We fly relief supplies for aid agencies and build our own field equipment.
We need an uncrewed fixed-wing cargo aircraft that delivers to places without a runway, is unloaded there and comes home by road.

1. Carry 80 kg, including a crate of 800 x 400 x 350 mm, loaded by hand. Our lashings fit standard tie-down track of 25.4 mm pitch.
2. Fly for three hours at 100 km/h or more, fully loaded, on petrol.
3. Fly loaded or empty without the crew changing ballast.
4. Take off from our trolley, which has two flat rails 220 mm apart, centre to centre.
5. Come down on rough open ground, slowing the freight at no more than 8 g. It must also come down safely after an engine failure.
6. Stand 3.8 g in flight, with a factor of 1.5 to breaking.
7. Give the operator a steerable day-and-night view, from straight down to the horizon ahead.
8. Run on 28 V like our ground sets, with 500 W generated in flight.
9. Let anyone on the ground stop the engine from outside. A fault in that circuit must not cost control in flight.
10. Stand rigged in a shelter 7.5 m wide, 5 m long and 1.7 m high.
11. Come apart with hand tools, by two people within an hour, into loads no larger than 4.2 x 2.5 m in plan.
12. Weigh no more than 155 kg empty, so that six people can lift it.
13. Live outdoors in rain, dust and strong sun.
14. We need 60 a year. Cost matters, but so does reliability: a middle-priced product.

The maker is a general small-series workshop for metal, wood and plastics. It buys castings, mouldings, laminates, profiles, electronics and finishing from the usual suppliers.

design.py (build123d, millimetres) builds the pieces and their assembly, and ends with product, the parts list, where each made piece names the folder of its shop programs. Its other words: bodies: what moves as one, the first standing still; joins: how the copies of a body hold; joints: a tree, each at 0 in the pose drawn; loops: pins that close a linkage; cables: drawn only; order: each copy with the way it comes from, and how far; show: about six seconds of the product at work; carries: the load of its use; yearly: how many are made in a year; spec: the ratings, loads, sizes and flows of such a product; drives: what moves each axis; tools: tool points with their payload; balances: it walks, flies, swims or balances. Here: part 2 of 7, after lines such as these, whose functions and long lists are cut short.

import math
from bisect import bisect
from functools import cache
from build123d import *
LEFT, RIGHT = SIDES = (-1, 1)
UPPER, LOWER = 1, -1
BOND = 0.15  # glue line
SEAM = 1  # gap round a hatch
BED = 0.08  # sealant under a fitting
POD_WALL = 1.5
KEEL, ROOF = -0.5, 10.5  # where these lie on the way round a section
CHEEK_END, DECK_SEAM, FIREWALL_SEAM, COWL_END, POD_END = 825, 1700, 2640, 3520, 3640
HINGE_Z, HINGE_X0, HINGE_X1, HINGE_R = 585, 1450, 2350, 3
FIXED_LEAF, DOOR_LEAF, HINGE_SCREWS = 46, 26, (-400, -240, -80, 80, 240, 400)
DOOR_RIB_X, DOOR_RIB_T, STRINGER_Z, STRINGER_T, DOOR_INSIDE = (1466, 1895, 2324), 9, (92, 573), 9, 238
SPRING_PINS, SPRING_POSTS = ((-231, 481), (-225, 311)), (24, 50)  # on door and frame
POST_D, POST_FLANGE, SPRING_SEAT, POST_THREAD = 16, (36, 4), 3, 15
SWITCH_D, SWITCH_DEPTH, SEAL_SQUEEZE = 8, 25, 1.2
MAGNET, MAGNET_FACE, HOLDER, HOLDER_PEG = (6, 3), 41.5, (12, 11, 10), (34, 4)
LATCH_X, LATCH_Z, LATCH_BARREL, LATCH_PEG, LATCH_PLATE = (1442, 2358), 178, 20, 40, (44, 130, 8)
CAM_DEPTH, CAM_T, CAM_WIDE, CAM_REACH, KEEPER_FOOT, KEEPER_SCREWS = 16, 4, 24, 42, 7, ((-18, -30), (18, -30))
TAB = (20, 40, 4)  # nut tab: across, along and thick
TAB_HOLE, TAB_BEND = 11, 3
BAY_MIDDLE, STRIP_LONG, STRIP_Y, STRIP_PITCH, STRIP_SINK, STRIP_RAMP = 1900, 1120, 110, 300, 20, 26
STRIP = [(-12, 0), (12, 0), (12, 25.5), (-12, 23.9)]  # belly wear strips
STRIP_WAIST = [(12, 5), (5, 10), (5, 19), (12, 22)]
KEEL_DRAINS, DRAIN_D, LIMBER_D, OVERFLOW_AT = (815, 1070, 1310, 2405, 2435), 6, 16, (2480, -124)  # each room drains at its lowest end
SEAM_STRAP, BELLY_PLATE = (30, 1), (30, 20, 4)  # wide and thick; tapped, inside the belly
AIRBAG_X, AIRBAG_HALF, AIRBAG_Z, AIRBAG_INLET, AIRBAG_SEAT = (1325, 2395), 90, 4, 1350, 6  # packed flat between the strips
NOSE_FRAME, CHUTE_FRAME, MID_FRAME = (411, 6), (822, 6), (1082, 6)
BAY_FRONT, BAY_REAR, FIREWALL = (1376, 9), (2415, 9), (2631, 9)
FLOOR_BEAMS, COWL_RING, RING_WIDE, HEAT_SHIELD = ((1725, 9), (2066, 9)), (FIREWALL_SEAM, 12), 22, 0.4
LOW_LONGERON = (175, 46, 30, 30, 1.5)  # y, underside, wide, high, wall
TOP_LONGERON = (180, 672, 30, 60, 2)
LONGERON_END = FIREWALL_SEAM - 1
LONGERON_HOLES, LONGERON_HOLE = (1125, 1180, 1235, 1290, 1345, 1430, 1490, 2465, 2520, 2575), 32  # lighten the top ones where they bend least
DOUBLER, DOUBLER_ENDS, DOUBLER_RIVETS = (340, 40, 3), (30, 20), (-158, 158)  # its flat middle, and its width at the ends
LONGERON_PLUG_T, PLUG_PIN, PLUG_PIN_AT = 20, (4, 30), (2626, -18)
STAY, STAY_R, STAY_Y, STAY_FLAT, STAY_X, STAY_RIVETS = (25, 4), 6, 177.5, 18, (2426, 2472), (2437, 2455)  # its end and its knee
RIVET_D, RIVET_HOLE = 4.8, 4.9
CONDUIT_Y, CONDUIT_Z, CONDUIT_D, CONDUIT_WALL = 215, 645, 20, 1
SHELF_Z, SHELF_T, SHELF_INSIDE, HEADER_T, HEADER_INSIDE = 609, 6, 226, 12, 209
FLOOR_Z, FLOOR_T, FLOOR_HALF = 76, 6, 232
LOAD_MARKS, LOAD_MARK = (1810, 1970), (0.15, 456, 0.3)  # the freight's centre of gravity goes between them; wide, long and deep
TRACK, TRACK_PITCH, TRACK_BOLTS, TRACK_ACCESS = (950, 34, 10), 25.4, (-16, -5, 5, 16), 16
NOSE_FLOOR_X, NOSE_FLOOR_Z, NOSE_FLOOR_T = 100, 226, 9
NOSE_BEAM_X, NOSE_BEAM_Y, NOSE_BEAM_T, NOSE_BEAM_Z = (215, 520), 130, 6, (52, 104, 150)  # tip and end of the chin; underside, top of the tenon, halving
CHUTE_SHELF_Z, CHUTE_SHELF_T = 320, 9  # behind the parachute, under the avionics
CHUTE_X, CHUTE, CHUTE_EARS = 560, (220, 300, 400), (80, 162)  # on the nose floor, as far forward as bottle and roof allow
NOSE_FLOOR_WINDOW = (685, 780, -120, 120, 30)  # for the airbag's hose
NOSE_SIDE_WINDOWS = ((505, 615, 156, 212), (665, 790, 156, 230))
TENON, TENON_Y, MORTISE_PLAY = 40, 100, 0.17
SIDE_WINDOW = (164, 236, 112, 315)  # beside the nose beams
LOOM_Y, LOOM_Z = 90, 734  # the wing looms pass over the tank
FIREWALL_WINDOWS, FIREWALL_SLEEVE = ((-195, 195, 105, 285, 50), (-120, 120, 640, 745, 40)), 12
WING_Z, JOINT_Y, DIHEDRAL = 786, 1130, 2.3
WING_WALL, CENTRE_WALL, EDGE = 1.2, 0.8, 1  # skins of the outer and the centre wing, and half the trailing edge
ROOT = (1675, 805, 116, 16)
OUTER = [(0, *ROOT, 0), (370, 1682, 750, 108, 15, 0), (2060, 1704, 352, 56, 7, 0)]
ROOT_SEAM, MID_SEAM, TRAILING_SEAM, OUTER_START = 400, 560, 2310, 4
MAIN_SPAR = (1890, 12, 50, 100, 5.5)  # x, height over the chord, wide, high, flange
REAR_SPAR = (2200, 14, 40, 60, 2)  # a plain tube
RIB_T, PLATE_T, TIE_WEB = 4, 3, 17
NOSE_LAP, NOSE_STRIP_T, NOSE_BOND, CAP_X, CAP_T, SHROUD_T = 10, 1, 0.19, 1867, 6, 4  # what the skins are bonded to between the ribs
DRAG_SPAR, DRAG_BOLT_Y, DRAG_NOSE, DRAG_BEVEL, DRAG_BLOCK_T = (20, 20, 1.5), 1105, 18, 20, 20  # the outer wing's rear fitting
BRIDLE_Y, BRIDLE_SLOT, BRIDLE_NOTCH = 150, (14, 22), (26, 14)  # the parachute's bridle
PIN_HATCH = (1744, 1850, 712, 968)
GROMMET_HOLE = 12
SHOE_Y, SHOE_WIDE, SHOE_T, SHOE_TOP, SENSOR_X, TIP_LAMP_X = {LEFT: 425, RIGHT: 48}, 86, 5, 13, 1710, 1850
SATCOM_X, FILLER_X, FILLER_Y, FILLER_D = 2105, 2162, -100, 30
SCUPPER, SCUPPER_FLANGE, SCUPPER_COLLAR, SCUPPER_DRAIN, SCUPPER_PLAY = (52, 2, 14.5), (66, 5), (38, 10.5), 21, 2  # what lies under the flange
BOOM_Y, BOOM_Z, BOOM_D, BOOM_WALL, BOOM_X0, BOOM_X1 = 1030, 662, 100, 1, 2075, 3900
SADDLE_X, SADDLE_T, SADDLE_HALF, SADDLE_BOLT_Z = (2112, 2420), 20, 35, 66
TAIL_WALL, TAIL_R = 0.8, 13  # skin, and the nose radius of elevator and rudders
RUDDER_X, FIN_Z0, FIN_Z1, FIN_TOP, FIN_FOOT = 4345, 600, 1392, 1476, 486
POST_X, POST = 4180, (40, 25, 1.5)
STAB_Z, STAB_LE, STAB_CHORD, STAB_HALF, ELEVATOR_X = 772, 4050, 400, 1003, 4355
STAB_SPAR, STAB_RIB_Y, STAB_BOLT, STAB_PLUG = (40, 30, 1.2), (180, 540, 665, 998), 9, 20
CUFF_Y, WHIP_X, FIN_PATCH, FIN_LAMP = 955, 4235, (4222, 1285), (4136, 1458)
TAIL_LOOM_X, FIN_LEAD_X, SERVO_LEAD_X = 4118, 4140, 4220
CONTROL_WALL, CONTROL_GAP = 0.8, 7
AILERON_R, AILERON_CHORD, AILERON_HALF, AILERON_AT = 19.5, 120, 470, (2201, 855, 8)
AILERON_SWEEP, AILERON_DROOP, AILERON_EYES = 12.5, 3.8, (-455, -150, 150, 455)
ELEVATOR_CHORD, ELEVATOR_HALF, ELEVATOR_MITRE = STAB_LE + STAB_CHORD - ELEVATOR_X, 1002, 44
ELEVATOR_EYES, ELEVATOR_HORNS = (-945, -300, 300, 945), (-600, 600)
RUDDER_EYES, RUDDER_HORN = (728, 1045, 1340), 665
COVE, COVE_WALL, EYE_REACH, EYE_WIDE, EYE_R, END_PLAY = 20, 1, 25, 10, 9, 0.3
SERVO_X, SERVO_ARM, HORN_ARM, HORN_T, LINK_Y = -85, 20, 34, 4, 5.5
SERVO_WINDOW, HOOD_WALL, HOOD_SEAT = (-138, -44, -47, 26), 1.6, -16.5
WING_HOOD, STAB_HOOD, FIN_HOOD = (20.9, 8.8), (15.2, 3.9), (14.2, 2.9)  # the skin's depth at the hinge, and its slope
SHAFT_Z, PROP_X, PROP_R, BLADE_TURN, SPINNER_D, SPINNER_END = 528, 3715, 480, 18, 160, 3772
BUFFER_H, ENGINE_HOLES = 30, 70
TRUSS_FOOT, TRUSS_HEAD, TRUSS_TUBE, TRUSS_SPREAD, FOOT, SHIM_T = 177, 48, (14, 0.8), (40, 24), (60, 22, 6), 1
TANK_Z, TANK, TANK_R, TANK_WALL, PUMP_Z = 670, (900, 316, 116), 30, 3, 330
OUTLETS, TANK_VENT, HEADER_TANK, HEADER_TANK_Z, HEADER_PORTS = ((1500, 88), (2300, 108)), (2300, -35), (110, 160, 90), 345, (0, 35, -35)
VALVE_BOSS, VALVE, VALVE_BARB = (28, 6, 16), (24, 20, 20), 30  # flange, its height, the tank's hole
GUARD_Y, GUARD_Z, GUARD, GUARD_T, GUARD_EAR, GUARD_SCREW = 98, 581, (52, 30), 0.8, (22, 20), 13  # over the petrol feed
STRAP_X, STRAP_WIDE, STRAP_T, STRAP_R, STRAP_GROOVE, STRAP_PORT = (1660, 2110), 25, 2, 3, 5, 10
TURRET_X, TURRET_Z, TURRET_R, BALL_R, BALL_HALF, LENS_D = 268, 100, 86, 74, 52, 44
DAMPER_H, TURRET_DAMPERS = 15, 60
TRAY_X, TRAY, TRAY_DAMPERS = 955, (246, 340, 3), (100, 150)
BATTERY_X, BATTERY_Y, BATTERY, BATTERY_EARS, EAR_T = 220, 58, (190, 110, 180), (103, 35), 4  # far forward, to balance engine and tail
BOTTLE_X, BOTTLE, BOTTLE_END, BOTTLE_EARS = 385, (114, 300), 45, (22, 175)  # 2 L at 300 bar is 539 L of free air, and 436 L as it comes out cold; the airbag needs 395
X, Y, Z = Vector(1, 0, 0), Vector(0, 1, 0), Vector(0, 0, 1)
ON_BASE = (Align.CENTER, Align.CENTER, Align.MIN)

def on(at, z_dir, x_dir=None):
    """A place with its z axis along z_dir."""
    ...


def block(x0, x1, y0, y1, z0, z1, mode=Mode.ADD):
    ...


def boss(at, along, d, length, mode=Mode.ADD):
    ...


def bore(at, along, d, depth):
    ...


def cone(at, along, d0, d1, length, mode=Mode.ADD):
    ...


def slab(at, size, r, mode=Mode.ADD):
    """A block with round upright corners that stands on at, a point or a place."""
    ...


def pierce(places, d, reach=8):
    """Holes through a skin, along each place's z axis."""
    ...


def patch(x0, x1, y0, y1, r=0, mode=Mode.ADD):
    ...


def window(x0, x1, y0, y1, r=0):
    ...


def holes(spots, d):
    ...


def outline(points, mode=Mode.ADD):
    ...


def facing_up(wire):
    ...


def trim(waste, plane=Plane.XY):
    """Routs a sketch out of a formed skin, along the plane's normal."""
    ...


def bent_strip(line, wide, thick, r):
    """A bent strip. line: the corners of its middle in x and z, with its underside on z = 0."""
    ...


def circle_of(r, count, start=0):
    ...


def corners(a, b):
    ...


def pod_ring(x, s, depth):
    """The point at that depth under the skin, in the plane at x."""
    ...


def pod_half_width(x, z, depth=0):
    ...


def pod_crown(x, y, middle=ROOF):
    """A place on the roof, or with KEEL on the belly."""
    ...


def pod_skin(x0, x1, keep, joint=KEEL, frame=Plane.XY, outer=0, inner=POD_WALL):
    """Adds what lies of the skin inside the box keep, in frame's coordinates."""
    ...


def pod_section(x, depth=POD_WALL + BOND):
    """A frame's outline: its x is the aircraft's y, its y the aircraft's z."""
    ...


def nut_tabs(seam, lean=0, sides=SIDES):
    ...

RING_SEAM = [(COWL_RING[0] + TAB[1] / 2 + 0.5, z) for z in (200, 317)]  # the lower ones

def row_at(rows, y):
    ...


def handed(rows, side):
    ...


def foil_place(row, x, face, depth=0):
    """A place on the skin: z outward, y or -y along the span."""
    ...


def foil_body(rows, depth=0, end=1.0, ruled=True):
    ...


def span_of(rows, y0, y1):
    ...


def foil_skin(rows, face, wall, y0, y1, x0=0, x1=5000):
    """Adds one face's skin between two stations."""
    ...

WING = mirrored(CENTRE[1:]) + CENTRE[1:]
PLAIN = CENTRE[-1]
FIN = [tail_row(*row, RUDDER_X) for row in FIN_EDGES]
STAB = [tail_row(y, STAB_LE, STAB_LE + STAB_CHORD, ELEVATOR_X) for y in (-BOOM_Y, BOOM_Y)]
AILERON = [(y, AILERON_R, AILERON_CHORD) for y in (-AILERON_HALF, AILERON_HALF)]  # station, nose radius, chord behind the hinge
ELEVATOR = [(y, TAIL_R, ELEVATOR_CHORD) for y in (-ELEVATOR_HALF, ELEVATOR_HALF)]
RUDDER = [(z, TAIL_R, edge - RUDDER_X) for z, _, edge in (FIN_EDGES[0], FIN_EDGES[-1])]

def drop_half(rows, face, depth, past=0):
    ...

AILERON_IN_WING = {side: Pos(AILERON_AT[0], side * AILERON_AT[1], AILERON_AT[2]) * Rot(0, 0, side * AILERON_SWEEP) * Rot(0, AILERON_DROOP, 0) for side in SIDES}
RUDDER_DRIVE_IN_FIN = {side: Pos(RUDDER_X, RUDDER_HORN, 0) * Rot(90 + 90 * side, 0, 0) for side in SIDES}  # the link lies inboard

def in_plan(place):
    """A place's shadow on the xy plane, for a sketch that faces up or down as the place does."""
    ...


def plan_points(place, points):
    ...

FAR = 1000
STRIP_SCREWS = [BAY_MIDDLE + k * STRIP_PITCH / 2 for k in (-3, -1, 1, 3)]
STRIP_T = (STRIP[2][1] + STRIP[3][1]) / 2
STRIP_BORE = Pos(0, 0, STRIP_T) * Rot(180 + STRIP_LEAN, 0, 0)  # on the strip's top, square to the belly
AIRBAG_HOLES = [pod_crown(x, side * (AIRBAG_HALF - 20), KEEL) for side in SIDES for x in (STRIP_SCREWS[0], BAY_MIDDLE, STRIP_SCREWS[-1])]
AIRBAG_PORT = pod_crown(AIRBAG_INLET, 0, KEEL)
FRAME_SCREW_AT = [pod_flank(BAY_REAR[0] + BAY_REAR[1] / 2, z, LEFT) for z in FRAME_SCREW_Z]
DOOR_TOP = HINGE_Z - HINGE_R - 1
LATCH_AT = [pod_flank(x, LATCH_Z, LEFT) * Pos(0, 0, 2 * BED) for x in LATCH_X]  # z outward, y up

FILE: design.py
def make_inner_skin():
    with BuildPart() as skin:
        foil_skin(WING, UPPER, CENTRE_WALL, ROOT_SEAM + BOND, MID_SEAM - BOND, x1=TRAILING_SEAM - BOND)
        block(ROOT[0] - 5, TRAILING_SEAM, 0, JOINT_Y, 0, NOSE_BOND - BOND / 2, Mode.SUBTRACT)  # glue line at the leading edge
    return skin.part


def make_mid_skin():
    with BuildPart() as skin:
        foil_skin(WING, UPPER, CENTRE_WALL, MID_SEAM + BOND, JOINT_Y - 1, x1=TRAILING_SEAM - BOND)
    return skin.part


def make_trailing_skin():
    with BuildPart() as skin:
        foil_skin([(y, *ROOT, 0) for y in (-JOINT_Y, JOINT_Y)], UPPER, CENTRE_WALL, 1 - JOINT_Y, JOINT_Y - 1, x0=TRAILING_SEAM + BOND)
    return skin.part


BOOM_RIB_Y = [side * BOOM_Y + way * (SADDLE_HALF + PLATE_T / 2) for side in SIDES for way in SIDES]
BOOM_KEEL = (SADDLE_X[0] - 26, SADDLE_X[1] + 22)
WING_BOLTS = [(spar[0], side * TOP_LONGERON[0]) for spar in (MAIN_SPAR, REAR_SPAR) for side in SIDES]


def centre_waste():
    """Openings in the centre wing's underside."""
    with BuildSketch() as waste:
        for y0, y1 in (BOOM_RIB_Y[:2], BOOM_RIB_Y[2:]):
            patch(BOOM_KEEL[0] - 4, BOOM_KEEL[1] + 4, y0 - 3.5, y1 + 3.5, 3)
        with Locations(*WING_BOLTS):
            Circle(18)
        with Locations((FILLER_X, FILLER_Y)):
            Circle(SCUPPER[0] / 2 + SCUPPER_PLAY)
        with Locations(*((REAR_SPAR[0], side * DRAG_BOLT_Y) for side in SIDES)):
            Circle(6.5)
        for side in SIDES:
            patch(*PIN_HATCH[:2], side * PIN_HATCH[2], side * PIN_HATCH[3], 12)
            patch(1990, 2100, side * (LOOM_Y - 16), side * (LOOM_Y + 16), 12)
    return waste.sketch


def make_centre_lower_skin():
    with BuildPart() as skin:
        foil_skin(WING, LOWER, CENTRE_WALL, 1 - JOINT_Y, JOINT_Y - 1)
        trim(centre_waste())
    return skin.part


PIN_COVER_X = sum(PIN_HATCH[:2]) / 2
PIN_COVER_SCREWS = (PIN_HATCH[2] + TAB_HOLE, PIN_HATCH[3] - TAB_HOLE)


def pin_cover_waste():
    with BuildSketch() as waste:
        patch(PIN_HATCH[0] - 30, PIN_HATCH[1] + 30, PIN_HATCH[2] - 30, PIN_HATCH[3] + 30)
        window(PIN_HATCH[0] + SEAM, PIN_HATCH[1] - SEAM, PIN_HATCH[2] + SEAM, PIN_HATCH[3] - SEAM, 12 - SEAM)
    return waste.sketch


def make_pin_cover():
    with BuildPart() as cover:
        foil_skin(WING, LOWER, CENTRE_WALL, PIN_HATCH[2] - 10, PIN_HATCH[3] + 10, PIN_HATCH[0] - 10, PIN_HATCH[1] + 10)
        trim(pin_cover_waste())
        pierce([foil_place(row_at(WING, y), PIN_COVER_X, LOWER) for y in PIN_COVER_SCREWS], 4.5)
    return cover.part


def servo_window(place):
    """The servo's hatch, and the slot that its link leaves by."""
    with BuildSketch() as opening:
        patch(*SERVO_WINDOW, 6)
        patch(SERVO_WINDOW[1] - 10, 12, -5, 15)
    return [facing_up(in_plan(place) * face.outer_wire()) for face in opening.faces()]


def eye_ports(hinge, eyes, depth):
    """A driver's way to the screws of the hinge eyes."""
    with Locations(*(tuple((hinge * Pos(COVE_X, y, -depth)).position)[:2] for y in eyes)):
        Circle(5)


def outer_waste(side, face):
    """Behind the trailing edge, the aileron's bay, and underneath the servo's hatch."""
    hinge, bay = AILERON_IN_WING[side], AILERON_HALF + 2.5
    edge = [(row[1] + row[2], side * row[0]) for row in span_of(OUTER, -15, OUTER[-1][0] + 15)]
    front = -CONTROL_GAP + face * 1.5
    with BuildSketch() as waste:
        outline([*((x - 0.3, y) for x, y in edge), (2600, edge[-1][1]), (2600, edge[0][1])])
        outline(plan_points(hinge, [(front, -bay), (front, bay), (200, bay), (200, -bay)]))
        if face == LOWER:
            add(servo_window(hinge))
            eye_ports(hinge, AILERON_EYES, WING_HOOD[0])
            with Locations((SENSOR_X, side * SHOE_Y[side])):
                Circle(5)
    return waste.sketch


def outer_skin(side, face):
    with BuildPart() as skin:
        foil_skin(OUTER, face, WING_WALL, OUTER_START, OUTER[-1][0])
        if side == LEFT:
            mirror(about=Plane.XZ, mode=Mode.REPLACE)
        trim(outer_waste(side, face))
        if (side, face) == (RIGHT, UPPER):
            pierce([PROBE_LEAD], PROBE_PORT, 14)
    return skin.part


def make_left_upper_skin():
    return outer_skin(LEFT, UPPER)


def make_left_lower_skin():
    return outer_skin(LEFT, LOWER)


def make_right_upper_skin():
    return outer_skin(RIGHT, UPPER)


def make_right_lower_skin():
    return outer_skin(RIGHT, LOWER)


NOSE_SWEEP = math.atan((OUTER[-1][1] - OUTER[0][1]) / OUTER[-1][0])
NOSE_LINE = {side: Plane((ROOT[0], 0, 0)).rotated((0, 0, -side * math.degrees(NOSE_SWEEP))) for side in SIDES}  # y runs along the outer wing's nose
OUTER_STRIP, CENTRE_STRIP = (OUTER_START + PLATE_T + 1, OUTER[-1][0] - 26), (PLAIN[0] - 750, JOINT_Y - 5)


def nose_core(rows, span, frame, wall, depth, past):
    return frame.to_local_coords(foil_body(span_of(rows, min(span) - past, max(span) + past), wall + NOSE_BOND + depth, 0.8))


def nose_strip(rows, span, frame, wall):
    """Laps the seam of the leading edge from inside."""
    with BuildPart() as strip:
        add(nose_core(rows, span, frame, wall, 0, 5))
        block(-20, NOSE_LAP + WING_WALL, *span, -100, 100, Mode.INTERSECT)
        add(nose_core(rows, span, frame, wall, NOSE_STRIP_T, 10), mode=Mode.SUBTRACT)
    return strip.part


NOSE_STRIPS = {LEFT: (handed(OUTER, LEFT), [-y for y in OUTER_STRIP], NOSE_LINE[LEFT], WING_WALL),
               RIGHT: (OUTER, [SHOE_Y[RIGHT] + 12, OUTER_STRIP[1]], NOSE_LINE[RIGHT], WING_WALL)}  # starts past the probe's lead, where the shoe laps the seam
CENTRE_NOSE_STRIP = ([(y, *ROOT, 0) for y in (0, JOINT_Y)], CENTRE_STRIP, Plane((ROOT[0], 0, 0)), CENTRE_WALL)


def make_left_nose_strip():
    return nose_strip(*NOSE_STRIPS[LEFT])


def make_right_nose_strip():
    return nose_strip(*NOSE_STRIPS[RIGHT])


def make_centre_nose_strip():
    return nose_strip(*CENTRE_NOSE_STRIP)


def make_stab_upper_skin():
    with BuildPart() as skin:
        foil_skin(STAB, UPPER, TAIL_WALL, -STAB_HALF, STAB_HALF, x1=ELEVATOR_X - CONTROL_GAP)
        bore((WHIP_X, 0, 0), Z, 8.5, 100)
    return skin.part


def stab_waste():
    with BuildSketch() as waste:
        for y in ELEVATOR_HORNS:
            add(servo_window(Pos(ELEVATOR_X, y)))
        eye_ports(Pos(ELEVATOR_X, 0), ELEVATOR_EYES, 0)
    return waste.sketch


def make_stab_lower_skin():
    with BuildPart() as skin:
        foil_skin(STAB, LOWER, TAIL_WALL, -STAB_HALF, STAB_HALF, x1=ELEVATOR_X - CONTROL_GAP)
        trim(stab_waste())
    return skin.part


def fin_waste(side, face):
    """The rim and the stub's notch; inboard the stabiliser's spar, its loom and the servo's hatch; outboard the way to the spar's bolts."""
    with BuildSketch() as waste:
        patch(3800, 4600, FIN_Z0 - 100, FIN_Z1 + 100)
        window(3700, RUDDER_X - CONTROL_GAP, FIN_Z0, FIN_Z1)
        patch(3880, 3985, BOOM_Z - POST[0] / 2 - 2, BOOM_Z + POST[0] / 2 + 2, 3)
        if face == side:
            add(servo_window(RUDDER_DRIVE_IN_FIN[side]))
            eye_ports(Pos(RUDDER_X, 0), RUDDER_EYES, 0)
            patch(TAIL_LOOM_X - 14, POST_X + STAB_SPAR[0] / 2 + 3, STAB_Z - STAB_SPAR[1] / 2 - 2, STAB_Z + STAB_SPAR[1] / 2 + 2, 3)
        else:
            with Locations(*((POST_X + way * STAB_BOLT, STAB_Z) for way in SIDES)):
                Circle(6)
    return waste.sketch


def fin_skin(side, face):
    with BuildPart() as skin:
        foil_skin(FIN, face, TAIL_WALL, FIN_Z0, FIN_Z1, x1=RUDDER_X)
        trim(fin_waste(side, face))
    return skin.part


def make_left_fin_outer_skin():
    return fin_skin(LEFT, UPPER)


def make_left_fin_inner_skin():
    return fin_skin(LEFT, LOWER)


def make_right_fin_inner_skin():
    return fin_skin(RIGHT, UPPER)


def make_right_fin_outer_skin():
    return fin_skin(RIGHT, LOWER)


def notches(eyes, horns):
    """Notches in a control surface's nose for its hinge eyes and horns."""
    with BuildSketch() as waste:
        for y in eyes:
            patch(-40, -2, y - EYE_WIDE / 2 - 1, y + EYE_WIDE / 2 + 1, 2)
        for y in horns:
            patch(-40, 15, y - HORN_T / 2 - 1, y + HORN_T / 2 + 1, 2)
    return waste.sketch


def aileron_waste():
    return notches(AILERON_EYES, [0])


def elevator_waste():
    """The ends are mitred to clear the rudders."""
    with BuildSketch() as waste:
        add(notches(ELEVATOR_EYES, ELEVATOR_HORNS))
        slope = ELEVATOR_MITRE / ELEVATOR_CHORD
        for side in SIDES:
            outline([(x, side * y) for x, y in ((-20, ELEVATOR_HALF + 20 * slope), (115, ELEVATOR_HALF - 115 * slope), (115, ELEVATOR_HALF + 30), (-20, ELEVATOR_HALF + 30))])
    return waste.sketch


def rudder_waste():
    edge = [(row[2] - 0.3, row[0]) for row in span_of(RUDDER, FIN_Z0 - 15, FIN_Z1 + 15)]
    with BuildSketch() as waste:
        add(notches(RUDDER_EYES, [RUDDER_HORN]))
        outline([*edge, (220, edge[-1][1]), (220, edge[0][1])])
    return waste.sketch


def control_skin(rows, face, waste):
    with BuildPart() as skin:
        add(drop_half(rows, face, 0))
        block(-FAR, FAR, -2000, 2000, face * BOND / 2, face * 100, Mode.INTERSECT)
        add(drop_half(rows, face, CONTROL_WALL, 5), mode=Mode.SUBTRACT)
        trim(waste)
    return skin.part


def make_aileron_skin():
    return control_skin(AILERON, UPPER, aileron_waste())


def make_elevator_skin():
    return control_skin(ELEVATOR, UPPER, elevator_waste())


def make_rudder_left_skin():
    return control_skin(RUDDER, UPPER, rudder_waste())


def make_rudder_right_skin():
    return control_skin(RUDDER, LOWER, rudder_waste())


# ======================================================================== the pod's frame

BAY_X0, BAY_X1 = sum(BAY_FRONT), BAY_REAR[0]
HEADER_Z, HEADER_TENON = HINGE_Z + HINGE_R, (-246, -216)
TRACK_SCREWS = [(BAY_MIDDLE + k * TRACK_PITCH, side * LOW_LONGERON[0]) for side in SIDES for k in TRACK_BOLTS]
ENGINE_BOLTS = [(y, SHAFT_Z + z) for y, z in corners(ENGINE_HOLES, ENGINE_HOLES)]
TOP_FEET, LOW_FEET = [[(side * TRUSS_FOOT, SHAFT_Z + face * TRUSS_FOOT) for side in SIDES] for face in (UPPER, LOWER)]
FEED_Z = TANK_Z - TANK[2] / 2 - VALVE_BOSS[1] - VALVE[2] / 2
GUARD_SCREWS = [(GUARD_Y + side * (GUARD[0] / 2 + GUARD_SCREW), GUARD_Z + GUARD[1] - GUARD_EAR[1] / 2) for side in SIDES]

FIREWALL_PORTS = [(side * 104, 410) for side in SIDES]
CONDUIT_ENDS = [(side * CONDUIT_Y, CONDUIT_Z) for side in SIDES]
HEADER_EARS = [(side * (HEADER_TANK[0] / 2 + 10), 0) for side in SIDES]
PUMP_SCREWS = [(side * 40, PUMP_Z + 32) for side in SIDES]
TURRET_SCREWS = [(TURRET_X + x, y) for x, y in circle_of(TURRET_DAMPERS, 4, 45)]
TRAY_SCREWS = [(TRAY_X + x, y) for x, y in corners(*TRAY_DAMPERS)]
BATTERY_SCREWS = [(BATTERY_X + x, side * BATTERY_Y + y) for side in SIDES for x, y in corners(*BATTERY_EARS)]
CHUTE_SCREWS = [(CHUTE_X + x, y) for x, y in corners(*CHUTE_EARS)]
BOTTLE_SCREWS = [(BOTTLE_X + x, y) for x, y in corners(*BOTTLE_EARS)]
KEEPER_REACH = BAY_X1 - LATCH_X[1]
KEEPER_AT = [LATCH_AT[0] * Rot(0, 0, 180), LATCH_AT[1]]
KEEPER_SCREW_AT = [[keeper * on((KEEPER_REACH - KEEPER_FOOT, y, z), -X) for y, z in KEEPER_SCREWS] for keeper in KEEPER_AT]
SWITCH_AT = [keeper * on((KEEPER_REACH + BAY_FRONT[1] + BOND / 2, 0, -SWITCH_DEPTH), -X) for keeper in KEEPER_AT]
PILOT, WOOD_PILOT = 2.6, 2.8  # for 3.5 tapping and 4 wood screws


def frame_at(frame):
    return Plane.YZ.offset(frame[0]).location


def mortise(y0, y1, z0, z1):
    window(y0 - MORTISE_PLAY, y1 + MORTISE_PLAY, z0 - MORTISE_PLAY, z1 + MORTISE_PLAY)


def mortises(z, thickness):
    for side in SIDES:
        mortise(side * TENON_Y - TENON / 2, side * TENON_Y + TENON / 2, z, z + thickness)


def tenons(x0, x1):
    for side in SIDES:
        patch(x0, x1, side * TENON_Y - TENON / 2, side * TENON_Y + TENON / 2)


def longeron_holes(*longerons):
    for y, z, wide, high, _ in longerons:
        for side in SIDES:
            mortise(side * y - wide / 2, side * y + wide / 2, z, z + high)


def main_frame(x, shelves=True):
    """The section, with the ways for longerons, conduits and shelves."""
    add(pod_section(x))
    longeron_holes(LOW_LONGERON, TOP_LONGERON)
    holes(CONDUIT_ENDS, CONDUIT_D + 2 * BOND)
    for side in SIDES * shelves:
        mortise(*sorted((side * SHELF_INSIDE, side * 300)), SHELF_Z, SHELF_Z + SHELF_T)


def beam_slots(z0, z1):
    for side in SIDES:
        mortise(*sorted((side * NOSE_BEAM_Y, side * (NOSE_BEAM_Y + NOSE_BEAM_T))), z0, z1)


def side_windows():
    inner, outer, low, high = SIDE_WINDOW
    for side in SIDES:
        window(side * inner, side * outer, low, high, 30)


def make_nose_beam():
    """Carries the nose floor, and runs on through two frames into the front of the cargo bay."""
    (tip, chin), (low, tenon, halving) = NOSE_BEAM_X, NOSE_BEAM_Z
    with BuildPart() as beam:
        with BuildSketch():
            outline([(tip, NOSE_FLOOR_Z), (tip, NOSE_FLOOR_Z - 30), (chin, low), (BAY_X0, low), (BAY_X0, tenon), (BAY_FRONT[0], tenon), (sum(MID_FRAME) + 40, NOSE_FLOOR_Z)])
            mortise(NOSE_FRAME[0], sum(NOSE_FRAME), 0, halving)
            holes([(x, (low + NOSE_FLOOR_Z) / 2) for x in (570, 720, 955)], 100)
            holes([(465, 160)], 50)
            holes([(1170, 126)], 80)
        extrude(amount=NOSE_BEAM_T)
    return beam.part


def make_nose_frame():
    with BuildPart() as frame:
        with BuildSketch():
            add(pod_section(NOSE_FRAME[0]))
            window(-FAR, FAR, NOSE_FLOOR_Z, FAR)
            for side in SIDES:
                patch(side * (TENON_Y - TENON / 2), side * (TENON_Y + TENON / 2), NOSE_FLOOR_Z - 1, NOSE_FLOOR_Z + NOSE_FLOOR_T)
            window(-105, 105, 100, 200, 40)
            beam_slots(NOSE_BEAM_Z[2], FAR)
        extrude(amount=NOSE_FRAME[1])
    return frame.part


def make_chute_frame():
    with BuildPart() as frame:
        with BuildSketch():
            add(pod_section(CHUTE_FRAME[0]))
            longeron_holes(LOW_LONGERON)
            mortises(NOSE_FLOOR_Z, NOSE_FLOOR_T)
            mortises(CHUTE_SHELF_Z, CHUTE_SHELF_T)
            beam_slots(NOSE_BEAM_Z[0], NOSE_FLOOR_Z)
            window(-105, 105, 80, 200, 40)
            window(-70, 70, 235, 315, 25)
            window(-220, 220, 355, 715, 70)
            side_windows()
            wide, deep = BRIDLE_NOTCH
            for y in (-BRIDLE_Y, BRIDLE_Y):  # open upward, so that the bridle lifts out
                window(y - wide / 2, y + wide / 2, pod_crown(CHUTE_FRAME[0], y).position.Z - deep, FAR, 3)
        extrude(amount=CHUTE_FRAME[1])
    return frame.part


def make_mid_frame():
    with BuildPart() as frame:
        with BuildSketch():
            main_frame(MID_FRAME[0])
            mortises(CHUTE_SHELF_Z, CHUTE_SHELF_T)
            beam_slots(NOSE_BEAM_Z[0], NOSE_FLOOR_Z)
            window(-105, 105, 80, 295, 50)
            window(-225, 225, 355, 590, 50)
            window(-135, 135, 625, 760, 40)
            side_windows()
        extrude(amount=MID_FRAME[1])
    return frame.part


def bay_frame(x, k):
    """Each end of the cargo bay."""
    main_frame(x)
    mortises(FLOOR_Z, FLOOR_T)
    mortise(*HEADER_TENON, HEADER_Z, HEADER_Z + HEADER_T)
    window(-200, 222, 120, 325, 50)
    window(-200, 222, 365, 570, 50)
    window(-130, 130, 620, 748, 14)
    holes([(screw.position.Y, screw.position.Z) for screw in KEEPER_SCREW_AT[k]] + GUARD_SCREWS, PILOT)
    holes([(SWITCH_AT[k].position.Y, SWITCH_AT[k].position.Z)], SWITCH_D + 0.3)


def make_bay_front_frame():
    with BuildPart() as frame:
        with BuildSketch():
            bay_frame(BAY_FRONT[0], 0)
            beam_slots(*NOSE_BEAM_Z[:2])
            holes([SPRING_PINS[1]], 5.5)
        extrude(amount=BAY_FRONT[1])
    return frame.part


FRAME_PILOTS, FRAME_PILOT = [frame_at(BAY_REAR).inverse() * place for place in FRAME_SCREW_AT], (2.2, 12)


def make_bay_rear_frame():
    with BuildPart() as frame:
        with BuildSketch():
            bay_frame(sum(BAY_REAR), 1)
            holes([(y, HEADER_TANK_Z) for y, _ in HEADER_EARS], PILOT)
            window(GUARD_Y - 22, GUARD_Y + 18, FEED_Z - 12, FEED_Z + 7, 5)  # the petrol hoses and the valves' leads
            window(-FAR, FAR, WING_Z - 11, FAR)
        extrude(amount=BAY_REAR[1])
        pierce(FRAME_PILOTS, FRAME_PILOT[0], FRAME_PILOT[1])
    return frame.part


def make_floor_beam():
    with BuildPart() as beam:
        with BuildSketch():
            add(pod_section(FLOOR_BEAMS[0][0]))
            patch(-FLOOR_HALF, FLOOR_HALF, 0, FLOOR_Z, mode=Mode.INTERSECT)
            longeron_holes(LOW_LONGERON)
            holes([(0, pod_ring(FLOOR_BEAMS[0][0], KEEL, POD_WALL).Z)], LIMBER_D)
        extrude(amount=FLOOR_BEAMS[0][1])
    return beam.part


def engine_holes(bolt, port):
    holes(ENGINE_BOLTS + LOW_FEET, bolt)
    holes(FIREWALL_PORTS, port)


def make_firewall():
    with BuildPart() as wall:
        with BuildSketch():
            main_frame(sum(FIREWALL), shelves=False)
            engine_holes(FIREWALL_SLEEVE + 0.2, 20)
            holes(PUMP_SCREWS, PILOT)
            for opening in FIREWALL_WINDOWS:  # the heat shield closes them
                window(*opening)
        extrude(amount=FIREWALL[1])
    return wall.part


def fire_blanket(opening):
    """Fills a window of the firewall, behind the heat shield."""
    with BuildPart() as blanket:
        with BuildSketch():
            patch(*(edge + way * BOND for edge, way in zip(opening, (1, -1, 1, -1))), opening[4])
        extrude(amount=FIREWALL[1])
    return blanket.part


def make_lower_blanket():
    return fire_blanket(FIREWALL_WINDOWS[0])


def make_upper_blanket():
    return fire_blanket(FIREWALL_WINDOWS[1])


def make_cowl_ring():
    half = TAB[0] / 2 + MORTISE_PLAY
    with BuildPart() as ring:
        with BuildSketch():
            add(pod_section(sum(COWL_RING)))
            add(pod_section(sum(COWL_RING), RING_WIDE), mode=Mode.SUBTRACT)
            holes(TOP_FEET, FOOT[0] + 6)
            for tab, _ in nut_tabs(RING_SEAM, -90):
                notch = [(tab * Pos(x, COWL_RING[1] - TAB[1] / 2, z)).position for x, z in ((-half, 0), (half, 0), (half, 10), (-half, 10))]
                outline([(p.Y, p.Z) for p in notch], Mode.SUBTRACT)
        extrude(amount=COWL_RING[1])
    return ring.part


def make_heat_shield():
    with BuildPart() as shield:
        with BuildSketch():
            add(pod_section(sum(COWL_RING), RING_WIDE + 1))
            engine_holes(8.5, GROMMET_HOLE)
            holes(TOP_FEET, 8.5)
            holes(CONDUIT_ENDS, GROMMET_HOLE)  # a grommet seals each cable
        extrude(amount=HEAT_SHIELD)
    return shield.part


def box_section(wide, high, wall):
    Rectangle(wide, high)
    Rectangle(wide - 2 * wall, high - 2 * wall, mode=Mode.SUBTRACT)


def longeron_at(longeron, side):
    return Pos(0, side * longeron[0], longeron[1] + longeron[3] / 2)


def make_low_longeron():
    with BuildPart() as tube:
        with BuildSketch(Plane.YZ.offset(CHUTE_FRAME[0])):
            box_section(*LOW_LONGERON[2:])
        extrude(amount=LONGERON_END - CHUTE_FRAME[0])
        for x, _ in TRACK_SCREWS[:len(TRACK_BOLTS)]:
            bore((x, 0, 0), Z, 6.5, 20)
            bore((x, 0, 0), -Z, TRACK_ACCESS, 20)
        for x in STAY_RIVETS:
            bore((x, 0, 0), Z, RIVET_HOLE, 20)
    return tube.part


def make_top_longeron():
    with BuildPart() as tube:
        with BuildSketch(Plane.YZ.offset(MID_FRAME[0])):
            box_section(*TOP_LONGERON[2:])
        extrude(amount=LONGERON_END - MID_FRAME[0])
        for x in STRAP_X:  # the screw's head passes the lower wall, and bears on the upper one
            bore((x, 0, 0), -Z, STRAP_PORT, 40)
            bore((x, 0, 0), Z, 5.5, 40)
        pierce([on((x, 0, 0), Y) for x in LONGERON_HOLES], LONGERON_HOLE, 20)
        for spar in (MAIN_SPAR, REAR_SPAR):
            bore((spar[0], 0, 0), -Z, 10.5, 40)
            bore((spar[0], 0, 0), Z, 16, 40)
        pierce([Pos(MAIN_SPAR[0] + x, 0, 0) for x in DOUBLER_RIVETS], RIVET_HOLE, 40)
        for x in STAY_RIVETS:
            bore((x, 0, 0), -Z, RIVET_HOLE, 40)
        pierce([on((PLUG_PIN_AT[0], 0, PLUG_PIN_AT[1]), Y)], PLUG_PIN[0], 20)
    return tube.part


def doubler(hole):
    """Bonded to a flange of the top longeron where the main wing bolt pierces it; the rivets keep its ends from peeling."""
    (long, wide, thick), (middle, end) = DOUBLER, DOUBLER_ENDS
    half = [(-long / 2, end / 2), (-middle / 2, wide / 2), (middle / 2, wide / 2), (long / 2, end / 2)]
    with BuildPart() as plate:
        with BuildSketch():
            outline(half + [(x, -y) for x, y in reversed(half)])
            fillet(vertices(), 6)
            holes([(0, 0)], hole)
            holes([(x, 0) for x in DOUBLER_RIVETS], RIVET_HOLE)
        extrude(amount=thick)
    return plate.part


def make_upper_doubler():
    return doubler(16)


def make_lower_doubler():
    return doubler(10.5)


PLUG_SECTION = [size - 2 * TOP_LONGERON[4] - 2 * BOND for size in TOP_LONGERON[2:4]]
PLUG_THREAD = (TRUSS_FOOT - TOP_LONGERON[0], SHAFT_Z + TRUSS_FOOT - TOP_LONGERON[1] - TOP_LONGERON[3] / 2)


def longeron_plug(side):
    """Bonded and pinned in the top longeron's end, it takes an upper foot of the truss."""
    with BuildPart() as plug:
        with BuildSketch():
            RectangleRounded(*PLUG_SECTION, 1)
            holes([(side * PLUG_THREAD[0], PLUG_THREAD[1])], 8)
        extrude(amount=LONGERON_PLUG_T)
        pierce([on((0, PLUG_PIN_AT[1], PLUG_PIN_AT[0] + LONGERON_PLUG_T - FIREWALL_SEAM), X)], PLUG_PIN[0], 20)
    return plug.part


def make_left_plug():
    return longeron_plug(LEFT)


def make_right_plug():
    return longeron_plug(RIGHT)


STAY_SEATS = (LOW_LONGERON[1] + LOW_LONGERON[3] + BOND, TOP_LONGERON[1] - BOND)
STAY_AT = [on((FIREWALL[0], side * STAY_Y, LOW_FEET[0][1]), -X, Z) for side in SIDES]  # x up, z forward
STAY_ENDS = [seat - face * STAY[1] / 2 - LOW_FEET[0][1] for seat, face in zip(STAY_SEATS, (LOWER, UPPER))]
STAY_LINE = [*((STAY_ENDS[0], FIREWALL[0] - x - STAY[1] / 2) for x in STAY_X), (-STAY_FLAT, 0), (STAY_FLAT, 0), *((STAY_ENDS[1], FIREWALL[0] - x - STAY[1] / 2) for x in STAY_X[::-1])]


def stay_holes(side):
    """In the stay's own frame: place, way in and diameter."""
    rivets = [((end - face * STAY[1] / 2, side * (longeron[0] - STAY_Y), FIREWALL[0] - x), (face, 0, 0), RIVET_HOLE)
              for end, face, longeron in zip(STAY_ENDS, (LOWER, UPPER), (LOW_LONGERON, TOP_LONGERON)) for x in STAY_RIVETS]
    return [((0, side * (TRUSS_FOOT - STAY_Y), STAY[1]), (0, 0, -1), 8.5), *rivets]


def stay(side):
    """A vee behind a lower foot of the truss: it hands the foot's push and pull to both longerons, so that the firewall isn't bent."""
    with BuildPart() as vee:
        add(bent_strip(STAY_LINE, *STAY, STAY_R))
        for at, way, d in stay_holes(side):
            pierce([on(at, way)], d)
    return vee.part


def make_left_stay():
    return stay(LEFT)


def make_right_stay():
    return stay(RIGHT)


def round_tube(d, wall, length):
    with BuildPart() as tube:
        with BuildSketch():
            Circle(d / 2)
            Circle(d / 2 - wall, mode=Mode.SUBTRACT)
        extrude(amount=length)
    return tube.part


def make_conduit():
    return round_tube(CONDUIT_D, CONDUIT_WALL, LONGERON_END - 2 - MID_FRAME[0])


def skin_line(x0, x1, heights, count=14):
    """In plan, the inside of the right skin between two stations, where it is narrowest at those heights."""
    return [(x, min(pod_half_width(x, z, POD_WALL + BOND) for z in heights)) for x in (x0 + (x1 - x0) * k / count for k in range(count + 1))]


def make_shelf():
    """Backs the seam between side and deck."""
    edge = skin_line(MID_FRAME[0], FIREWALL[0], [SHELF_Z + SHELF_T], 24)
    with BuildPart() as shelf:
        with BuildSketch():
            with BuildLine():
                Spline(edge)
                Polyline(edge[-1], (FIREWALL[0], SHELF_INSIDE), (MID_FRAME[0], SHELF_INSIDE), edge[0])
            make_face()
        extrude(amount=SHELF_T, dir=Z)
    return shelf.part


HINGE_Y = -round(pod_half_width(BAY_MIDDLE, HINGE_Z), 1)
FIXED_LEAF_SCREWS = [(BAY_MIDDLE + x, HINGE_Y + FIXED_LEAF - 8) for x in HINGE_SCREWS]
DOOR_LEAF_SCREWS = [(BAY_MIDDLE + x, HINGE_Y + DOOR_LEAF - 10) for x in HINGE_SCREWS]


def inside_door(*heights, ends=(HINGE_X0, HINGE_X1)):
    return -min(pod_half_width(x, z, POD_WALL + BOND) for z in heights for x in ends)


def make_door_header():
    with BuildPart() as header:
        with BuildSketch():
            patch(BAY_X0, BAY_X1, inside_door(HEADER_Z + HEADER_T, ends=(BAY_X0, BAY_X1)), -HEADER_INSIDE)
            patch(BAY_FRONT[0], sum(BAY_REAR), *HEADER_TENON)
            holes(FIXED_LEAF_SCREWS, WOOD_PILOT)
        extrude(amount=HEADER_T)
    return header.part


def make_cargo_floor():
    with BuildPart() as floor:
        with BuildSketch():
            patch(BAY_X0, BAY_X1, -FLOOR_HALF, FLOOR_HALF)
            tenons(BAY_FRONT[0], sum(BAY_REAR))
            holes(TRACK_SCREWS, 6.5)
        extrude(amount=FLOOR_T)
        with Locations(*((x, 0, FLOOR_T - LOAD_MARK[2]) for x in LOAD_MARKS)):
            Box(*LOAD_MARK, align=ON_BASE, mode=Mode.SUBTRACT)
    return floor.part


def make_nose_floor():
    edge = skin_line(NOSE_FLOOR_X, CHUTE_FRAME[0], [NOSE_FLOOR_Z, NOSE_FLOOR_Z + NOSE_FLOOR_T])
    other = [(x, -y) for x, y in edge]
    with BuildPart() as floor:
        with BuildSketch():
            with BuildLine():
                Spline(edge)
                Line(edge[-1], other[-1])
                Spline(other)
                Line(other[0], edge[0])
            make_face()
            tenons(CHUTE_FRAME[0] - 1, sum(CHUTE_FRAME))
            for side in SIDES:
                mortise(NOSE_FRAME[0], sum(NOSE_FRAME), *sorted((side * (TENON_Y - TENON / 2), side * (TENON_Y + TENON / 2))))
            window(*NOSE_FLOOR_WINDOW)
            window(BATTERY_X - 80, BATTERY_X - 15, -70, 70, 20)
            for side in SIDES:
                for x0, x1, y0, y1 in NOSE_SIDE_WINDOWS:
                    window(x0, x1, side * y0, side * y1, 20)
            holes(TURRET_SCREWS, 4.5)
            holes(BATTERY_SCREWS + BOTTLE_SCREWS + CHUTE_SCREWS, PILOT)
        extrude(amount=NOSE_FLOOR_T, dir=Z)
        for x, y in TURRET_SCREWS:
            cone((x, y, NOSE_FLOOR_T), -Z, 10, 4, 3, Mode.SUBTRACT)
    return floor.part


def make_chute_shelf():
    with BuildPart() as shelf:
        with BuildSketch():
            patch(sum(CHUTE_FRAME), MID_FRAME[0], -172, 172)
            tenons(CHUTE_FRAME[0], sum(MID_FRAME))
            window(TRAY_X - 95, TRAY_X + 95, -130, 130, 30)
            holes(TRAY_SCREWS, 4.5)
        extrude(amount=CHUTE_SHELF_T)
    return shelf.part


def make_nut_tab():
    with BuildPart() as tab:
        with BuildSketch():
            RectangleRounded(*TAB[:2], 3)
            holes([(0, TAB_HOLE)], 4)
        extrude(amount=TAB[2])
    return tab.part


TAB_RISE = TAB[1] / 2 * math.tan(math.radians(TAB_BEND / 2))


def make_bent_tab():
    """For the parachute hatch, whose seam lies on the pod's curved bevel."""
    with BuildPart() as tab:
        with BuildSketch(Plane.YZ):
            with BuildLine():
                FilletPolyline((-TAB[1] / 2, TAB[2] / 2), (0, TAB[2] / 2 + TAB_RISE), (TAB[1] / 2, TAB[2] / 2), radius=1.5 * TAB[2])
            trace(line_width=TAB[2])
        extrude(amount=TAB[0] / 2, both=True)
        slab((0, 0, -1), (*TAB[:2], 6), 3, Mode.INTERSECT)
        pierce([Pos(0, TAB_HOLE, 0)], 4)
    return tab.part


STRIP_SECTION = [*STRIP[:2], *STRIP_WAIST, *STRIP[2:], *((-y, z) for y, z in reversed(STRIP_WAIST))]


def make_belly_strip():
    with BuildPart() as strip:
        with BuildSketch(Plane.YZ):
            outline(STRIP_SECTION)
        extrude(amount=STRIP_LONG / 2, both=True)
        for way in SIDES:
            split(bisect_by=Plane((way * (STRIP_LONG / 2 - STRIP_RAMP), 0, 0), z_dir=(-way, 0, 1)))
        for x in STRIP_SCREWS:
            place = Pos(x - BAY_MIDDLE, 0, 0) * STRIP_BORE
            pierce([place], 4.5, 30)
            with Locations(place * Pos(0, 0, STRIP_T + 2 - STRIP_SINK / 2)):
                Cone(2, STRIP_SINK / 2 + 1, STRIP_SINK / 2 - 1, align=ON_BASE, mode=Mode.SUBTRACT)
    return strip.part


def make_belly_plate():
    """Bonded inside the belly, so that strips and airbag are changed from outside."""
    with BuildPart() as plate:
        with BuildSketch():
            RectangleRounded(*BELLY_PLATE[:2], 3)
            holes([(0, 0)], 4)
        extrude(amount=BELLY_PLATE[2])
    return plate.part


def make_airbag():
    """Its cover tears open along the middle. Full, it is 1300 x 700 x 400 and centred under the wing."""
    top = [(y, pod_crown(BAY_MIDDLE, y, KEEL).position.Z - BOND) for y in range(-AIRBAG_HALF, AIRBAG_HALF + 1, 15)]
    with BuildPart() as pack:
        with BuildSketch(Plane.YZ.offset(AIRBAG_X[0])):
            with BuildLine():
                Spline(top)
                Polyline(top[-1], (AIRBAG_HALF, AIRBAG_Z), (-AIRBAG_HALF, AIRBAG_Z), top[0])
            make_face()
        extrude(amount=AIRBAG_X[1] - AIRBAG_X[0], dir=X)
        chamfer(pack.faces().sort_by(Axis.Z)[0].edges(), 6)
        boss(AIRBAG_PORT.position - Z * 5, Z, 12, 30)
        pierce(AIRBAG_HOLES, 4.5, 30)
        pierce([hole * Pos(0, 0, AIRBAG_SEAT + 15) for hole in AIRBAG_HOLES], 9, 15)
    return pack.part


def make_inlet_grille():
    """Lets cooling air in to the avionics."""
    with BuildSketch() as waste:
        patch(0, 220, -160, 160)
        window(44, 166, -72, 72, 40)
        with Locations(*((x, 0) for x in (72, 85, 98))):
            SlotOverall(96, 6, rotation=90)
    with BuildPart() as grille:
        pod_skin(30, 180, (36, 176, -90, 90, 0, 300), ROOF, outer=-6.2, inner=-BOND)
        trim(waste.sketch)
    return grille.part


# ======================================================================== cargo door

RIB_TENON = (-256, -246)
SPRING_X = BAY_X0 + SPRING_POSTS[1] + 3.5


def make_door_rib():
    foot, head = STRINGER_Z[0] + STRINGER_T, STRINGER_Z[1]
    edge = [(inside_door(z), z) for z in (foot + (head - foot) * k / 14 for k in range(15))]
    with BuildPart() as rib:
        with BuildSketch():
            with BuildLine():
                Spline(edge)
                Polyline(edge[-1], (-DOOR_INSIDE, head), (-DOOR_INSIDE, foot), edge[0])
            make_face()
            patch(*RIB_TENON, STRINGER_Z[0], head + STRINGER_T)
            with Locations(SPRING_PINS[0]):
                Circle(POST_FLANGE[0] / 2)
            holes([SPRING_PINS[0]], 5.5)
        extrude(amount=DOOR_RIB_T, dir=Z)
    return rib.part


def stringer(z, pilots=()):
    with BuildPart() as bar:
        with BuildSketch():
            patch(HINGE_X0, HINGE_X1, inside_door(z, min(z + STRINGER_T, DOOR_TOP)), -DOOR_INSIDE + 2)
            for x in DOOR_RIB_X:
                mortise(x, x + DOOR_RIB_T, *RIB_TENON)
            if pilots:
                holes(pilots, WOOD_PILOT)
        extrude(amount=STRINGER_T)
    return bar.part


def make_sill_stringer():
    return stringer(STRINGER_Z[0])


def make_hinge_stringer():
    return stringer(STRINGER_Z[1], DOOR_LEAF_SCREWS)


def hinge_leaf(wide, face, screws):
    """Half of the continuous hinge, about the hinge's axis: the fixed leaf lies above it and has the pin."""
    half, knuckle = (HINGE_X1 - HINGE_X0) / 2, 60
    block(-half, half, 0, wide, face * 0.1, face * HINGE_R)
    boss((-half, 0, 0), X, 2 * HINGE_R, 2 * half)
    for k in range(face > 0, round(2 * half / knuckle), 2):
        bore((-half + k * knuckle - 0.2, 0, 0), X, 2 * HINGE_R + 0.4, knuckle + 0.4)
    for x, y in screws:
        bore((x - BAY_MIDDLE, y - HINGE_Y, -5), Z, 4.2, 10)
        cone((x - BAY_MIDDLE, y - HINGE_Y, face * 0.1), Z * face, 8.2, 4, 2.1, Mode.SUBTRACT)


def make_hinge_fixed_leaf():
    with BuildPart() as leaf:
        hinge_leaf(FIXED_LEAF, UPPER, FIXED_LEAF_SCREWS)
        boss((HINGE_X0 - BAY_MIDDLE, 0, 0), X, 3, HINGE_X1 - HINGE_X0)
        pierce([Pos(x - BAY_MIDDLE, y - HINGE_Y, 0) for x, y in DOOR_LEAF_SCREWS], 9)
    return leaf.part


def make_hinge_door_leaf():
    with BuildPart() as leaf:
        hinge_leaf(DOOR_LEAF, LOWER, DOOR_LEAF_SCREWS)
        bore((HINGE_X0 - BAY_MIDDLE, 0, 0), X, 3.1, HINGE_X1 - HINGE_X0)
    return leaf.part


def make_latch_housing():
    with BuildPart() as housing:
        slab((0, 0, 0), LATCH_PLATE, 14)
        chamfer(housing.faces().sort_by(Axis.Z)[-1].edges(), 3)
        slab((0, 43, 0), (30, 32, 16), 6)
        boss((0, 0, 0), -Z, LATCH_BARREL, CAM_DEPTH - 2)
        boss((0, -LATCH_PEG, 0), -Z, 8, 4)
        pierce([Pos()], 10.1, 20)
    return housing.part


def make_latch_handle():
    with BuildPart() as handle:
        slab((0, -19, LATCH_PLATE[2] + 0.2), (30, 84, 10), 12)
        fillet(handle.faces().sort_by(Axis.Z)[-1].edges(), 3)
        boss((0, 0, -CAM_DEPTH), Z, 10, CAM_DEPTH + LATCH_PLATE[2] + 1)
        block(-3.5, 3.5, -3.5, 3.5, -CAM_DEPTH - CAM_T, -CAM_DEPTH)
        bore((0, 0, -CAM_DEPTH - CAM_T), Z, 5, 12)
    return handle.part


def make_latch_cam():
    with BuildPart() as cam:
        with BuildSketch():
            with Locations(((CAM_REACH - CAM_WIDE / 2) / 2, 0)):
                SlotOverall(CAM_REACH + CAM_WIDE / 2, CAM_WIDE)
            Rectangle(7.1, 7.1, mode=Mode.SUBTRACT)
            holes([(HOLDER_PEG[0], 0)], HOLDER_PEG[1])
        extrude(amount=CAM_T)
    return cam.part


MAGNET_AT = on((MAGNET_FACE - MAGNET[1], 0, -SWITCH_DEPTH), X)  # in the keeper's frame


def make_magnet_holder():
    """Pegged under the cam, it turns a pole of the magnet to the switch, 3.6 away: 9 mT at the reed's contacts."""
    (long, wide, high), (peg, d), top = HOLDER, HOLDER_PEG, -CAM_DEPTH - CAM_T - BED
    with BuildPart() as holder:
        block(MAGNET_FACE - long, MAGNET_FACE, -wide / 2, wide / 2, top - high, top)
        boss((peg, 0, top), Z, d - 2 * BOND, CAM_T - 1)
        bore(MAGNET_AT.position, X, MAGNET[0] + 2 * BOND, MAGNET[1])
    return holder.part


def make_latch_keeper():
    """The cam rides up either ramp and draws the door on to its jamb."""
    with BuildPart() as keeper:
        with BuildSketch(Plane.YZ.offset(24)):
            outline([(-28, -6), (-28, 3 - CAM_DEPTH), (-10, -CAM_DEPTH), (10, -CAM_DEPTH), (28, 3 - CAM_DEPTH), (28, -6)])
        extrude(amount=KEEPER_REACH - 24)
        block(KEEPER_REACH - KEEPER_FOOT, KEEPER_REACH, -28, 28, -40, -6)
        pierce([on((KEEPER_REACH, y, z), X) for y, z in KEEPER_SCREWS], 3.8)
        pierce([on((KEEPER_REACH, 0, -SWITCH_DEPTH), X)], SWITCH_D + 0.3)
    return keeper.part


def spring_post(long):
    """Its flange spreads the gas spring's push over the plywood."""
    with BuildPart() as post:
        steps_of((POST_FLANGE[0], 0, POST_FLANGE[1]), (POST_D, 0, long))
        break_ends()
        bore((0, 0, 0), Z, 4.2, long)
        bore((0, 0, 0), Z, 5, POST_THREAD)
        bore((0, 0, long), -Z, 5, POST_THREAD)
        bore((0, 0, long), -Z, 6.05, SPRING_SEAT)
    return post.part


def make_door_post():
    return spring_post(SPRING_POSTS[0])

def make_frame_post():
    return spring_post(SPRING_POSTS[1])


def spring_eye():
    Cylinder(6, 6)
    block(0, 14, -4.8, 4.8, -3, 3)
    boss((13, 0, 0), X, 10.8, 3)
    Cylinder(3.05, 6, mode=Mode.SUBTRACT)


def make_gas_spring_tube():
    with BuildPart() as tube:
        boss((16, 0, 0), X, 15, 130)
        fillet(tube.edges().filter_by(GeomType.CIRCLE), 1.5)
        bore((22, 0, 0), X, 6.2, 124)
        spring_eye()
    return tube.part


def make_gas_spring_rod():
    with BuildPart() as rod:
        boss((16, 0, 0), X, 6, 125)
        spring_eye()
    return rod.part


def make_door_switch():
    """Looks through frame and keeper at the magnet on the latch's cam, so it closes only with the door shut and latched."""
    with BuildPart() as switch:
        steps_of((SWITCH_D, 0, BAY_FRONT[1] + KEEPER_FOOT + 5), (SWITCH_D + 5, -2, 0))
    return switch.part


def make_cargo_track():
    long, wide, high = TRACK
    with BuildPart() as track:
        block(-long / 2, long / 2, -wide / 2, wide / 2, 0, high)
        block(-long / 2, long / 2, -10, 10, 4, 7.5, Mode.SUBTRACT)
        block(-long / 2, long / 2, -5.5, 5.5, 4, high, Mode.SUBTRACT)
        pierce([Pos(k * TRACK_PITCH, 0, high) for k in range(-18, 19)], 19, 4)
        for k in TRACK_BOLTS:
            bore((k * TRACK_PITCH, 0, 0), Z, 6.4, 4)
            cone((k * TRACK_PITCH, 0, 4), -Z, 13.5, 6, 3.75, Mode.SUBTRACT)
    return track.part


# ======================================================================== fuel

TANK_TOP = TANK_Z + TANK[2] / 2
FILLER_TOP = 870
TANK_HOLES = [((FILLER_X, FILLER_Y), UPPER, FILLER_D + 6), (TANK_VENT, UPPER, 12), *((at, LOWER, VALVE_BOSS[2]) for at in OUTLETS)]


def tank_body(inset):
    long, wide, high = TANK
    waists = [(x - BAY_MIDDLE + way * reach, depth) for x in (*STRAP_X, sum(STRAP_X) / 2) for way in SIDES for reach, depth in ((15, STRAP_GROOVE), (27, 0))]
    with BuildPart() as body:
        for x, depth in sorted([(inset - long / 2, 0), *waists, (long / 2 - inset, 0)]):
            with BuildSketch(Plane.YZ.offset(x)):
                RectangleRounded(wide - 2 * (depth + inset), high - 2 * (depth + inset), TANK_R - depth - inset)
        loft(ruled=True)
        fillet(body.faces().sort_by(Axis.X)[0].edges() + body.faces().sort_by(Axis.X)[-1].edges(), 20 - inset)
    return body.part


def make_tank():
    with BuildPart() as tank:
        add(tank_body(0))
        add(tank_body(TANK_WALL), mode=Mode.SUBTRACT)
        for (x, y), face, d in TANK_HOLES:
            bore((x - BAY_MIDDLE, y, 0), Z * face, d, 100)
    return tank.part


STRAP_END = TOP_LONGERON[0] + TOP_LONGERON[2] / 2
SLING_Z, SLING_HALF = TANK_Z - TANK[2] / 2 + STRAP_GROOVE - STRAP_T, TANK[1] / 2 - STRAP_GROOVE + STRAP_T / 2 + 0.1
STRAP_SEAT = TOP_LONGERON[1] + TOP_LONGERON[3]
SLING_RISE, YOKE_RISE, SLING_CORNER = STRAP_SEAT - SLING_Z, STRAP_SEAT + STRAP_T - TANK_TOP + STRAP_GROOVE, 15
SLING_EAR = TOP_LONGERON[0] - TOP_LONGERON[2] / 2 - STRAP_R - STRAP_T / 2  # the sling wraps the tank's corner and hangs over the longeron's edge
SLING_LINE = [(SLING_HALF - SLING_CORNER, 0), (SLING_HALF, SLING_CORNER), (SLING_EAR, SLING_RISE), (STRAP_END, SLING_RISE)]  # from the middle outward
TOP_STRAP_LINE = [(135, 0), (135 + YOKE_RISE / math.tan(math.radians(25)), YOKE_RISE), (STRAP_END, YOKE_RISE)]


def strap(line):
    with BuildPart() as strip:
        add(bent_strip([(-x, z) for x, z in reversed(line)] + line, STRAP_WIDE, STRAP_T, STRAP_R))
        pierce([Pos(side * TOP_LONGERON[0], 0, line[-1][1]) for side in SIDES], 5.5)
    return strip.part


def make_tank_sling():
    return strap(SLING_LINE)
